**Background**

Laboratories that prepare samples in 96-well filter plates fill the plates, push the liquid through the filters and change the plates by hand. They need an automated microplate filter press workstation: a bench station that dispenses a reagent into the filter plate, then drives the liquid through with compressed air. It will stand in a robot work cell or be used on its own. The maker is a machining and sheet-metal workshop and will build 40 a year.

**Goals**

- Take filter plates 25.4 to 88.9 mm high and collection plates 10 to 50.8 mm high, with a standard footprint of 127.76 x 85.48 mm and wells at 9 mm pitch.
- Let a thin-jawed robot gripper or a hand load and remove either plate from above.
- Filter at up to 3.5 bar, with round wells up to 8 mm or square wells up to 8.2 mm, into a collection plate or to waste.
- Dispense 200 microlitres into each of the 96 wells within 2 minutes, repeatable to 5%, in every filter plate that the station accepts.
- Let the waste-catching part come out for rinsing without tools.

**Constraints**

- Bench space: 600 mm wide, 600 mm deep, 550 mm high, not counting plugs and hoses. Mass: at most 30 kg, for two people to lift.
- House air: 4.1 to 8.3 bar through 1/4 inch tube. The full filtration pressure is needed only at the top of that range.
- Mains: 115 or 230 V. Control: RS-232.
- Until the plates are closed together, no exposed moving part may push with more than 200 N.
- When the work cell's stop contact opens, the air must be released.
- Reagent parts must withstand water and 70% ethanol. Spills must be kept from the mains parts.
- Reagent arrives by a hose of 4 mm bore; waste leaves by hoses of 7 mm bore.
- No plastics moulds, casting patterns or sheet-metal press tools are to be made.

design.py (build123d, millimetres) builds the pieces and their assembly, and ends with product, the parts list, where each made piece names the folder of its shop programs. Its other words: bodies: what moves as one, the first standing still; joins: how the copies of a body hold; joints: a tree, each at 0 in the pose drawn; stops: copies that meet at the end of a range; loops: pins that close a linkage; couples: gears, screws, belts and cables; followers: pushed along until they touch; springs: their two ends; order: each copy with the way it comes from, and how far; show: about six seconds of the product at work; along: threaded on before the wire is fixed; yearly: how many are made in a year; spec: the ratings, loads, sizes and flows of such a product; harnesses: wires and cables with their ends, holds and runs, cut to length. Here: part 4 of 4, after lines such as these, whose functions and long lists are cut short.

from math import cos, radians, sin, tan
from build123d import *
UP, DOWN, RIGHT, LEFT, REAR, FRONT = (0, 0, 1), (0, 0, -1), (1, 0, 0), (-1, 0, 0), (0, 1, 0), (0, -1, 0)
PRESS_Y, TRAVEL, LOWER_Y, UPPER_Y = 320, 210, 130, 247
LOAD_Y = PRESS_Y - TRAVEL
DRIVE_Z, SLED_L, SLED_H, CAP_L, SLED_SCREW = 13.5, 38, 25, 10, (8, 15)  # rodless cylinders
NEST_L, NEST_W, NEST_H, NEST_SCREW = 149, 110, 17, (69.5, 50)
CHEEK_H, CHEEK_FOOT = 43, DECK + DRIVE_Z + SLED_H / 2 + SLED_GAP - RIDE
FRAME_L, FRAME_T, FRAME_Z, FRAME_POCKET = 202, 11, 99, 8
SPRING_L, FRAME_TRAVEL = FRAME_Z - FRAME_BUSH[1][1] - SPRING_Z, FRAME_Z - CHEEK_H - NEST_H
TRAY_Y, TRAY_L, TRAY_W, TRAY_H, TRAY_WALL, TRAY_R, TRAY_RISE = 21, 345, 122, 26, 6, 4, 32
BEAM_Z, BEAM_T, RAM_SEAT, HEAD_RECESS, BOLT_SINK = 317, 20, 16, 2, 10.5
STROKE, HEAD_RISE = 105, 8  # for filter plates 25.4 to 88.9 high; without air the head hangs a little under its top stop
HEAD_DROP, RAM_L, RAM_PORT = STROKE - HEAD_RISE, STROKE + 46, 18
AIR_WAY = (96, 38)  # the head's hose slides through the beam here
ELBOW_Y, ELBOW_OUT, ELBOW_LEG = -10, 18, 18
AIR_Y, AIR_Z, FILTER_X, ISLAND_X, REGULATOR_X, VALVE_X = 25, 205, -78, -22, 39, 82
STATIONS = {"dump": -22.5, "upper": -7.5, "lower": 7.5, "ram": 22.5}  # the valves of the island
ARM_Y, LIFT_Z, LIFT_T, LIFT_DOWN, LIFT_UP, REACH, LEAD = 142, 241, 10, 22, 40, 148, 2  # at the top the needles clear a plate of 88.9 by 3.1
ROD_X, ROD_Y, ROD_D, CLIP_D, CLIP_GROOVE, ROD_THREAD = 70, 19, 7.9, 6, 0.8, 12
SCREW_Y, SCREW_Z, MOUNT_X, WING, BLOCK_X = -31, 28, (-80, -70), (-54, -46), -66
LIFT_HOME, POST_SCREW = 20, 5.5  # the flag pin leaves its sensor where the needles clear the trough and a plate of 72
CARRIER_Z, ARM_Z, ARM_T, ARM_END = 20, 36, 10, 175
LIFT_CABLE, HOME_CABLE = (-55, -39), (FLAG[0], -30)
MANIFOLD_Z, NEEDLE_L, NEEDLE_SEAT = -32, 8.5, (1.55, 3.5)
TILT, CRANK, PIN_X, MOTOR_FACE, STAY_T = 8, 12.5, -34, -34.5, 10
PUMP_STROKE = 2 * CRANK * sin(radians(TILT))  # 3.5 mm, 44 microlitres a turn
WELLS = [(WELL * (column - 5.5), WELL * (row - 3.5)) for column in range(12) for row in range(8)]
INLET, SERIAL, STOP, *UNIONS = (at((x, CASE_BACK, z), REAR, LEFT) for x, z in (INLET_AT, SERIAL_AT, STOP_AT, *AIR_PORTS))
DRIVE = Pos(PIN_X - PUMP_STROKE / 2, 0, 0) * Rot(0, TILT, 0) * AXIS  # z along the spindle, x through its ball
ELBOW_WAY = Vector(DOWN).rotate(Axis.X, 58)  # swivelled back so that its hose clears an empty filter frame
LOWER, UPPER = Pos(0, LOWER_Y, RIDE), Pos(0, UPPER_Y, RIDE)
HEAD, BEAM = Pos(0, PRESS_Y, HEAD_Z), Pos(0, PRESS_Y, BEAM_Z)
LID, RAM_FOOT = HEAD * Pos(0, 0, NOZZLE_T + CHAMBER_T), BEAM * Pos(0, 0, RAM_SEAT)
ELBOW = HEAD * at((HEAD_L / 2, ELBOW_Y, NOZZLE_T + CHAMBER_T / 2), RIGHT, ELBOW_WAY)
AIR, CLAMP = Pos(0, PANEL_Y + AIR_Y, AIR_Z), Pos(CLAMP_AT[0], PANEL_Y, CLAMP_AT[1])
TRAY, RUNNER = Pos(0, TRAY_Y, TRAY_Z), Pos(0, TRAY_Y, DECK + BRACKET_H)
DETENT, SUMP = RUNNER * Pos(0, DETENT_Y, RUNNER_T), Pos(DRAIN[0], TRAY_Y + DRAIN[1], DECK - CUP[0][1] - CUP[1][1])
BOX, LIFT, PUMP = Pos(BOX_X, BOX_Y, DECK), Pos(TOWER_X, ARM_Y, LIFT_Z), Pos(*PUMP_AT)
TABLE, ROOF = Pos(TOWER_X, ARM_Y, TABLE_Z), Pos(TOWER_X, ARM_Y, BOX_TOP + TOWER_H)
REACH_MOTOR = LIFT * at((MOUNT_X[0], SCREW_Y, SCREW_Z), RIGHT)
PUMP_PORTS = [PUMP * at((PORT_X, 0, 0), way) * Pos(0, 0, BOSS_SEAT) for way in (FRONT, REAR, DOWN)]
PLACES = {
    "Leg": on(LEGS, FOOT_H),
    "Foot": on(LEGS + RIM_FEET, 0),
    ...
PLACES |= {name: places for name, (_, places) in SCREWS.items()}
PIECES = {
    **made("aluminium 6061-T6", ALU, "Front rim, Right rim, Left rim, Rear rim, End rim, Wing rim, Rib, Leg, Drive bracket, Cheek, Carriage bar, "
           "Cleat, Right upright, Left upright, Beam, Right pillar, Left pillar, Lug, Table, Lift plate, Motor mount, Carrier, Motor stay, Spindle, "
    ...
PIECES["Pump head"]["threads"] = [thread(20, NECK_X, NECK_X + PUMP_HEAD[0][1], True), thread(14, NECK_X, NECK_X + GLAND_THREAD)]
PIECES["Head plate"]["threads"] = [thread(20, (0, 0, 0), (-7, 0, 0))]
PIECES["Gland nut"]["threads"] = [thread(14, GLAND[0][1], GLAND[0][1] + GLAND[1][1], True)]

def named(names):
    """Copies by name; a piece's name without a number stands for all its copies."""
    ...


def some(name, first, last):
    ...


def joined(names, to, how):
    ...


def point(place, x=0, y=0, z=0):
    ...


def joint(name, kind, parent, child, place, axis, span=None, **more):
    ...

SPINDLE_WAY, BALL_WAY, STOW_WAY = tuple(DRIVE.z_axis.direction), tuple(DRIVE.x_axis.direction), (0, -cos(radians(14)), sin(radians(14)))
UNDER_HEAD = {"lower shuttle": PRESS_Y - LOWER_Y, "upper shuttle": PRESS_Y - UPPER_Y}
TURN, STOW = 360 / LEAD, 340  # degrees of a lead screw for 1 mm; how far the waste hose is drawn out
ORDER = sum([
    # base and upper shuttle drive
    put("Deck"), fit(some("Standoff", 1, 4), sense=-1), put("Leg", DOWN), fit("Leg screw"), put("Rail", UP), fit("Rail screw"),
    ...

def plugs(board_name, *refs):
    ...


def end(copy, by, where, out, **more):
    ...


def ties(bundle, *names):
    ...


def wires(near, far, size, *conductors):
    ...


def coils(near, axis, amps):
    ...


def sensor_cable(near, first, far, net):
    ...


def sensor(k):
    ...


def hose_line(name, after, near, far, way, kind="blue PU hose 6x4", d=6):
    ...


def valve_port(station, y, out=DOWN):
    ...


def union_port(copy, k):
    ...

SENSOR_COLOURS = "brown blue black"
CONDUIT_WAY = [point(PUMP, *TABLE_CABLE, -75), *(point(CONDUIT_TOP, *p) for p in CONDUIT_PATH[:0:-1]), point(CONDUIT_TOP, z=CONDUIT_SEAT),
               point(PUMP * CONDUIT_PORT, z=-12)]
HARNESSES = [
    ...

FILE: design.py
    {"name": "Regulator lead", "after": "Panel screw-1",
     "ends": {**plugs("Press", "J5"), "regulator": end("Regulator", "lead", point(AIR, REGULATOR_X, 10, 72), UP)},
     "runs": [["J5", 70, "regulator"]], "wires": wires("J5", "regulator", "AWG26", "RUN SET GND MONITOR", "brown white blue black", 0.15)},
    # the work cell's emergency stop or guard switch closes the stop socket; open, it leaves all valves dead and the air dumped
    {"name": "Clamp loom", "after": "Chassis screw-1",
     "ends": {**plugs("Press", "J9", "J10"), "stop": end("Stop socket", "lead", point(STOP, z=-10), FRONT),
              "regulator": end("Clamp regulator", "lead", point(CLAMP, 15, 8, 20), RIGHT)},
     "holds": ties(3.6, "top panel", "side panel"),
     "runs": [["J9", 105, "top panel"], ["J10", 95, "top panel"], ["top panel", 115, "side panel"], ["side panel", 90, "regulator"],
              ["side panel", 220, (118, 395, 150), (118, 430, 95), "stop"]],
     "wires": wires("J9", "stop", "AWG24", "+24V RUN", "brown blue", 0.6)
     + wires("J10", "regulator", "AWG26", "RUN CLAMP_SET GND CLAMP_MONITOR", "brown white blue black", 0.15)},
    {"name": "Head sensor lead", "after": "Panel screw-1",
     "ends": {**plugs("Press", "J8"), "sensor": end("Press cylinder", "lead", point(RAM_FOOT, -41, 3, RAM_PORT + 4), REAR)},
     "holds": ties(2.4, "beam"), "runs": [["J8", 65, "beam", 55, "sensor"]], "wires": wires("J8", "sensor", "AWG26", "+24V GND HEAD", SENSOR_COLOURS, 0.03)},
    {"name": "Lift motor lead", "after": "Table screw-1",
     "ends": {**plugs("Dispenser", "J3"), "motor": end("Lift motor", "lead", point(TABLE, 0, ROD_Y - 21, -34), FRONT)},
     "runs": [["J3", 70, "motor"]], "wires": coils("J3", "LIFT", 1)},
    {"name": "Lift sensor lead", "after": "Table screw-1", "ends": {**plugs("Dispenser", "J5"), "home": sensor(5)},
     "runs": [["J5", 165, point(TABLE, *HOME_CABLE), "home"]], "cables": [sensor_cable("J5", 1, "home", "LIFT_HOME")]},
    {"name": "Arm loom", "after": "Stop clip-1",
     "ends": {**plugs("Dispenser", "J4", "J6"), "home": sensor(6),
              "motor": end("Reach motor", "lead", point(LIFT, MOUNT_X[0] - 24, SCREW_Y, SCREW_Z - 14), DOWN)},
     "holds": ties(3.8, "lift", "table"),
     "runs": [["J4", 195, point(TABLE, *LIFT_CABLE), "table"], ["J6", 210, point(TABLE, *LIFT_CABLE), "table"],
              {"via": ["table", 125, point(LIFT, 48, -25, -31), "lift"], "cover": "braid"}, ["lift", 125, "motor"], ["lift", 60, "home"]],
     "wires": coils("J4", "REACH", 0.67) + wires("J6", "home", "AWG26 flex", "+24V GND REACH_HOME", SENSOR_COLOURS, 0.01)},
    {"name": "Pump motor lead", "after": "Pump screw-1",
     "ends": {"J2": plugs("Dispenser", "J2")["J2"] | {"fitted_in_place": True},
              "motor": end("Pump motor", "lead", point(PUMP * DRIVE, 21, 0, MOTOR_FACE - 38), BALL_WAY)},
     "runs": [{"via": ["J2", 320, *CONDUIT_WAY, point(PUMP, -112, -6, 46), "motor"], "cover": "twisted", "dressed": True}],
     "wires": coils("J2", "PUMP", 1.2)},
    {"name": "Pump index lead", "after": "Pump screw-1",
     "ends": {"J7": plugs("Dispenser", "J7")["J7"] | {"fitted_in_place": True}, "index": sensor(7)},
     "runs": [{"via": ["J7", 350, *CONDUIT_WAY, point(PUMP, -70, -5, 58), "index"], "cover": "twisted", "dressed": True}],
     "wires": wires("J7", "index", "AWG26 flex", "+24V GND PUMP_INDEX", SENSOR_COLOURS, 0.01)},
    hose_line("Supply air", "Chassis screw-1", union_port("Air inlet", 0), end("Air filter", "fitting", point(AIR, FILTER_X - 31, 0, -7), DOWN), [175]),
    hose_line("Condensate", "Chassis screw-1", end("Air filter", "fitting", point(AIR, FILTER_X, 0, -73), DOWN), union_port("Vent union-1", 1),
              [145, (-94, 418, 60)]),
    hose_line("Exhaust", "Chassis screw-1", end("Process valve", "fitting", point(AIR, VALVE_X + 23, 0, -30), DOWN), union_port("Vent union-2", 2), [180]),
    *(hose_line(name, "Panel screw-1", end("Valve island", "fitting", point(AIR, ISLAND_X + STATIONS["ram"], y - AIR_Y, -28), DOWN),
                end("Clamp regulator", "fitting", point(CLAMP, -15, y, -10), LEFT), [98]) for name, y in (("Clamp feed", 15), ("Clamp air", 27))),
    hose_line("Ram up", "Panel screw-1", valve_port("ram", 15, UP), end("Press cylinder", "fitting", point(RAM_FOOT, 47, 7, RAM_PORT), REAR),
              [215, (20, 412, 345)]),
    hose_line("Ram down", "Panel screw-1", valve_port("ram", 25, UP), end("Press cylinder", "fitting", point(RAM_FOOT, 50, 0, RAM_L - RAM_PORT - 7), DOWN),
              [295, (15, 425, 345), (45, 360, 380)]),
    hose_line("Head hose", "Panel screw-1", end("Process valve", "fitting", point(AIR, VALVE_X + 23, 0, 7), UP),
              end("Head elbow", "fitting", point(ELBOW, ELBOW_LEG, 0, ELBOW_OUT), ELBOW_WAY),
              [410, (104, 432, 335), (99, 392, 386), point(BEAM, *AIR_WAY, BEAM_T), point(BEAM, *AIR_WAY, -40)]),
    hose_line("Dose tube", "Pump screw-1", end("Tube nut-1", "fitting", point(PLACES["Tube nut"][0], z=8), REAR),
              end("Tube nut-2", "fitting", point(PLACES["Tube nut"][1], z=8), FRONT),
              [300, (-167, 84, 282), (-160, 70, 320), (-166, 55, 332), (-174, 40, 310), (-147, 25, 278), (-116, 18, 258)], "clear FEP hose", 1.6),
]


def act(name, grip, where, hold, by, curve, **move):
    return {"act": name, **move, "from": curve[0][0], "to": curve[-1][0], "grip": grip, "at": where, "hold": hold, "by": by, "curve": curve,
            "source": "worked" if "joint" in move else "usual values"}


FRAME_TOP, NEST_TOP = UPPER * Pos(0, 0, FRAME_Z + FRAME_T), LOWER * Pos(0, 0, CHEEK_H + NEST_H)
CLAMP_N, FILTER_BAR = 2590, 4.15  # the ram on the highest supply, 8.3 bar; half of that supply
SPEC = {
    "size": [521, None, 487], "grams": 27000, "volts": 230, "watts": 75, "bar": FILTER_BAR, "range_c": [10, 40], "meets": ["water", "ethanol"],
    "wetted": named("Inlet barb, Port boss-1, Port boss-2, Pump head, Liner, Piston, Lip seal-1, Tube nut, Manifold, Manifold plug, Needle, "
                    "Face gasket, Trough, Trough barb, Trough hose, Waste tray, Drain cup, Drain fitting, Drain pipe, Waste hose"),
    "mates": [["Lower nest-1", "SBS nest"], ["Filter frame-1", "SBS nest"], ["Nozzle plate-1", "pitch 9"], ["Manifold-1", "pitch 9"],
              ["Manifold-1", "1/4-28 port"], ["Port boss-1", "1/4-28 port"]],
    "work": [{"drive": "press", "by": "fluid", "out": "press", "travel": STROKE, "newtons": 2070, "rated": CLAMP_N},
             *({"drive": name, "by": "fluid", "out": name, "travel": TRAVEL, "newtons": 10, "rated": 32} for name in UNDER_HEAD),  # at 4.1 bar
             # the lift motor's own rating; its driver is trimmed to a fifth of it
             {"drive": "lift motor", "by": "motor", "out": "lift", "travel": LIFT_DOWN + LIFT_UP, "newtons": 20, "rated": 300},
             {"drive": "reach motor", "by": "motor", "out": "reach", "travel": REACH, "newtons": 5, "rated": 60},
             {"drive": "pump", "by": "motor", "out": "piston.slide", "travel": PUMP_STROKE, "newtons": 10, "rated": 400}],
    # the nest takes this load only under the head, where the rib and the rear rim carry its rails
    "loads": [{"on": "Lower nest-1", "newtons": CLAMP_N, "way": DOWN}, {"in": "Air chamber-1", "bar": FILTER_BAR}],
    "flows": [{"of": "air", "bar": FILTER_BAR, "in": point(ELBOW, ELBOW_LEG - 2, 0, ELBOW_OUT), "out": point(HEAD, *WELLS[0], -1)},
              {"of": "water", "bar": 1, "in": point(PLACES["Tube nut"][1], z=6), "out": point(PLACES["Needle"][0], z=NEEDLE_L - 1)}],
    "acts": [
        act("lift", "Waste hose-1", point(NEST_TOP, -19, 47, 77), "Deck-1", ["weight"], [(0, 0.4), (STOW, 0.3)], joint="stow"),
        act("hose on barb", "Inlet barb-1", point(PUMP_PORTS[0], z=28), "Pump head-1", ["stretch of the hose"], [(0, 0), (4, 22), (10, 18)],
            mate="hose of 4 mm bore"),
        act("air tube in", "Air inlet-1", point(UNIONS[0], z=10), "Chassis-1", ["collet and O-ring of the bought fitting"],
            [(0, 0), (8, 8), (12, 20), (15, 12)], mate="1/4 inch tube"),
        act("fitting nut", "Tube nut-2", point(PLACES["Tube nut"][1], z=4), "Manifold-1", ["ferrule"], [(0, 10), (1700, 20), (1800, 250)],
            mate="1/4-28 fitting"),
        act("plate in nest", "Lower nest-1", point(NEST_TOP), "Deck-1", ["weight"], [(0, 1), (13, 2)], mate="SBS plate"),
        act("plate in nest", "Filter frame-1", point(FRAME_TOP), "Deck-1", ["weight"], [(0, 1), (8, 2)], mate="SBS plate"),
        act("push the frame down", "Filter frame-1", point(FRAME_TOP, 0, -51), "Deck-1", named("Spring"), [(0, 13), (FRAME_TRAVEL, 62)], joint="float"),
        act("drawer", "Waste tray-1", point(TRAY, 50, 12, TRAY_H), "Deck-1", [["Detent ball-1", "Waste tray-1"], "bought ball plunger", "weight"],
            [(0, 5), (0.3, 15), (1.5, 6), (TRAY_L, 5)], joint="tray"),
    ],
}

product = {
    "name": "Automated microplate filter press with dispenser",
    "yearly": 40,
    "pieces": PIECES,
    "bodies": {
        "base": ["Deck-1"],
        "lower carriage": named(f"Lower nest, Cheek, Tie, Tie screw, Nest screw, {some('Slider', 1, 4)}, {some('Slider screw', 1, 4)}"),
        "upper carriage": named(f"Carriage bar, Yoke, Yoke screw, Post, Spring seat, Spring, {some('Slider', 5, 8)}, {some('Slider screw', 5, 8)}"),
        "lower sled": named("Sled-1, " + some("Drive peg", 1, 4)),
        "upper sled": named("Sled-2, " + some("Drive peg", 5, 8)),
        "frame": named("Filter frame, Frame bush"),
        "head": named("Press rod, Head lid, Air chamber, Chamber seal, Nozzle plate, Restrictor, Face gasket, Head elbow, Head screw, Flange screw"),
        "lift screw": named("Lift screw"),
        "lift": named("Lift plate, Lift bush, Flag pin, Stop pin, Lead nut-1, Sensor-6, Guide rail, Guide screw, Motor mount, Mount screw, "
                      "Reach motor, Reach motor screw, Tie mount-9"),
        "reach screw": named("Reach screw"),
        "arm": named("Arm, Guide block, Carrier, Carrier screw, Lead nut-2, Arm dowel, Arm screw, Holder, Holder screw, Manifold, Manifold screw, "
                     "Manifold plug, Needle, Tube nut-2"),
        "spindle": named("Spindle, Pump shaft, Set screw, Bearing ring"),
        "piston": named("Piston, Piston cap, Drive pin"),
        "ball": named("Bearing ball"),
        "waste hose": named("Waste hose"),
        "tray": named("Waste tray, Tray stand, Stand screw, Cleat, Cleat screw"),
        "detent": named("Detent ball"),
    },
    "joins": [
        *joined("Rib dowel", "Rib-1", "press"), *joined("Frame bush", "Filter frame-1", "press"), *joined("Arm dowel", "Carrier-1", "press"),
        *([dowel, to, "press"] for dowel, to in zip(named("Rim dowel"), named("Rear rim, Rear rim, Right rim, Left rim, End rim"))),
        *joined(some("Standoff", 1, 4), "Deck-1", "press"), *joined("Stud, " + some("Standoff", 5, 8), "Back panel-1", "press"),
        *joined(some("Earth stud", 1, 2), "Chassis-1", "press"), *joined("Earth stud-3", "Back panel-1", "press"),
        *joined("Deck bush", "Deck-1", "snap"), *joined("Cable bush", "Table-1", "snap"), *joined("Cover bush", "Mains cover-1", "snap"),
        *joined(some("Clinch nut", 1, 4), "Housing-1", "press"), *joined(some("Clinch nut", 7, 8), "Chassis-1", "press"),
        *joined(some("Clinch nut", 9, 10), "Mains cover-1", "press"), *joined("Conduit", "Conduit elbow-1", "press"),
        *joined(some("Clinch nut", 5, 6), "Tower-1", "press"), *joined("Lift bush, Flag pin, Stop pin", "Lift plate-1", "press"),
        *joined("Needle", "Manifold-1", "press"), *joined("Drive pin", "Piston cap-1", "press"), *joined("Bearing ring", "Spindle-1", "press"),
        *joined("Restrictor", "Nozzle plate-1", "glue"),  # a wicking retaining compound, run in round the standing end, seals the seat
        *joined("Liner", "Pump head-1", "press"),  # ground to suit the measured bore; the head is shrunk round it from 300 C
        *joined("Trough hose", "Trough barb-1", "press"),  # stretched over the barb
        *joined("Drain pipe", "Drain fitting-1", "crimp"),  # the fitting's nut swages a ferrule onto the pipe
        *joined("Piston cap", "Piston-1", "glue"),  # epoxy, on the dry side of the seals
        # adhesive backings
        *joined("Face gasket", "Nozzle plate-1", "glue"),
        *([mount, to, "glue"] for mount, to in zip(named("Tie mount"), named(
            "Back panel, Back panel, Left rim, Left rim, Deck, Deck, Back panel, Beam, Lift plate, Table, Back panel, Back panel"))),
        # TIG seams, dressed flush
        *joined("Hood top", "Hood-1", "weld"), *joined("Rear cover side", "Rear cover-1", "weld"),
        *joined("Tower wall, Tower front, Slot guard", "Tower-1", "weld"), *joined("Mains cover wall", "Mains cover-1", "weld"),
        *joined("Pump cover wall", "Pump cover-1", "weld"), *joined("Port boss", "Pump head-1", "weld"),
    ],

    "joints": [
        joint("stow", "slide", "base", "waste hose", LOWER, STOW_WAY, [0, STOW], loose=True),
        joint("tray", "slide", "base", "tray", TRAY, FRONT, [0, TRAY_L], comes_out=True, holds_by=["Detent ball-1", "Waste tray-1"]),
        joint("detent", "slide", "base", "detent", DETENT, DOWN, [0, 1]),
        joint("lower shuttle", "slide", "base", "lower carriage", LOWER, REAR, [LOAD_Y - LOWER_Y, PRESS_Y - LOWER_Y]),
        joint("upper shuttle", "slide", "base", "upper carriage", UPPER, REAR, [LOAD_Y - UPPER_Y, PRESS_Y - UPPER_Y]),
        joint("lower cylinder", "slide", "base", "lower sled", PLACES["Sled"][0], REAR),
        joint("upper cylinder", "slide", "base", "upper sled", PLACES["Sled"][1], REAR),
        joint("float", "slide", "upper carriage", "frame", UPPER * Pos(0, 0, FRAME_Z), DOWN, [0, FRAME_TRAVEL], after=UNDER_HEAD),
        # air holds the head; without air only the friction of the cylinder's seals does
        joint("press", "slide", "base", "head", HEAD, DOWN, [-HEAD_RISE, HEAD_DROP], after=UNDER_HEAD, holds_by=["Press cylinder-1", "Press rod-1"]),
        joint("lift motor", "hinge", "base", "lift screw", TABLE * Pos(0, ROD_Y), UP, [-LIFT_UP * TURN, LIFT_DOWN * TURN],
              after={"reach motor": -100 * TURN}),
        joint("lift", "slide", "base", "lift", LIFT * Pos(0, ROD_Y), UP, [-LIFT_DOWN, LIFT_UP]),
        joint("reach motor", "hinge", "lift", "reach screw", REACH_MOTOR, RIGHT, [-REACH * TURN, 0], after={"lift motor": -LIFT_HOME * TURN}),
        joint("reach", "slide", "lift", "arm", LIFT * Pos(BLOCK_X, 0, CARRIER_Z), RIGHT, [0, REACH]),
        joint("pump", "hinge", "base", "spindle", PUMP * DRIVE, SPINDLE_WAY),
        joint("piston", "turn-slide", "base", "piston", PUMP, RIGHT),
        joint("ball", "slide", "piston", "ball", PUMP * Pos(PIN_X, 0), UP),
    ],
    "loops": [{"type": "ball", "between": ["ball", "spindle"], "at": point(PUMP * DRIVE, CRANK), "axis": BALL_WAY},
              *({"type": "slot", "between": [f"{level} carriage", f"{level} sled"], "at": point(sled, *SLED_SCREW, SLED_H / 2 + 2), "axis": UP,
                 "along": RIGHT} for level, sled in zip(("lower", "upper"), PLACES["Sled"]))],
    "couples": [{"follows": "lift", "drive": "lift motor", "ratio": -1 / TURN, "between": ["Lead nut-1", "Lift screw-1"]},
                {"follows": "reach", "drive": "reach motor", "ratio": -1 / TURN, "between": ["Lead nut-2", "Reach screw-1"]}],
    # with no plate the head meets the frame itself; in use its gasket pushes the filter plate, and that the frame
    "followers": [{"joint": "float", "between": ["Filter frame-1", "Nozzle plate-1"], "toward": -1},
                  {"joint": "detent", "between": ["Detent ball-1", "Waste tray-1"], "toward": -1}],
    "stops": [{"joint": name, "at": value, "between": named(pair)} for name, value, pair in [
        ("lower shuttle", LOAD_Y - LOWER_Y, "Sled-1, Shuttle cylinder-1"), ("lower shuttle", PRESS_Y - LOWER_Y, "Sled-1, Shuttle cylinder-1"),
        ("upper shuttle", LOAD_Y - UPPER_Y, "Sled-2, Shuttle cylinder-2"), ("upper shuttle", PRESS_Y - UPPER_Y, "Sled-2, Shuttle cylinder-2"),
        ("tray", 0, "Tray stand, Tray runner"), ("float", 0, "Frame bush-1, Post-1"), ("float", FRAME_TRAVEL, "Filter frame, Lower nest"),
        ("press", -HEAD_RISE, "Press rod, Press cylinder"), ("press", HEAD_DROP, "Press rod, Press cylinder"),
        ("lift", -LIFT_DOWN, "Lift bush-1, Table"), ("lift", LIFT_UP, "Lift bush-1, Stop clip-1"),
        ("reach", 0, "Lead nut-2, Motor mount"), ("reach", REACH, "Carrier, Stop pin")]],
    "springs": [{"copy": copy, "from": ["upper carriage", point(place)], "to": ["frame", point(place, z=SPRING_L)]}
                for copy, place in zip(named("Spring"), PLACES["Spring"])],
    "harnesses": HARNESSES,
    "spec": SPEC,
    "order": ORDER,
    "show": [
        {"move": {"stow": STOW, "press": -HEAD_RISE}, "seconds": 0.6},
        {"move": {"upper shuttle": LOAD_Y - UPPER_Y, "lower shuttle": LOAD_Y - LOWER_Y, "lift motor": -LIFT_HOME * TURN}, "seconds": 0.9},
        {"move": {"reach motor": -REACH * TURN, "pump": 5040}, "seconds": 1.4},
        {"move": {"reach motor": 0, **UNDER_HEAD}, "seconds": 1.2},
        {"move": {"press": HEAD_DROP, "lift motor": 0}, "seconds": 1.2},
        {"move": {"press": -HEAD_RISE}, "seconds": 0.9},
    ],
}
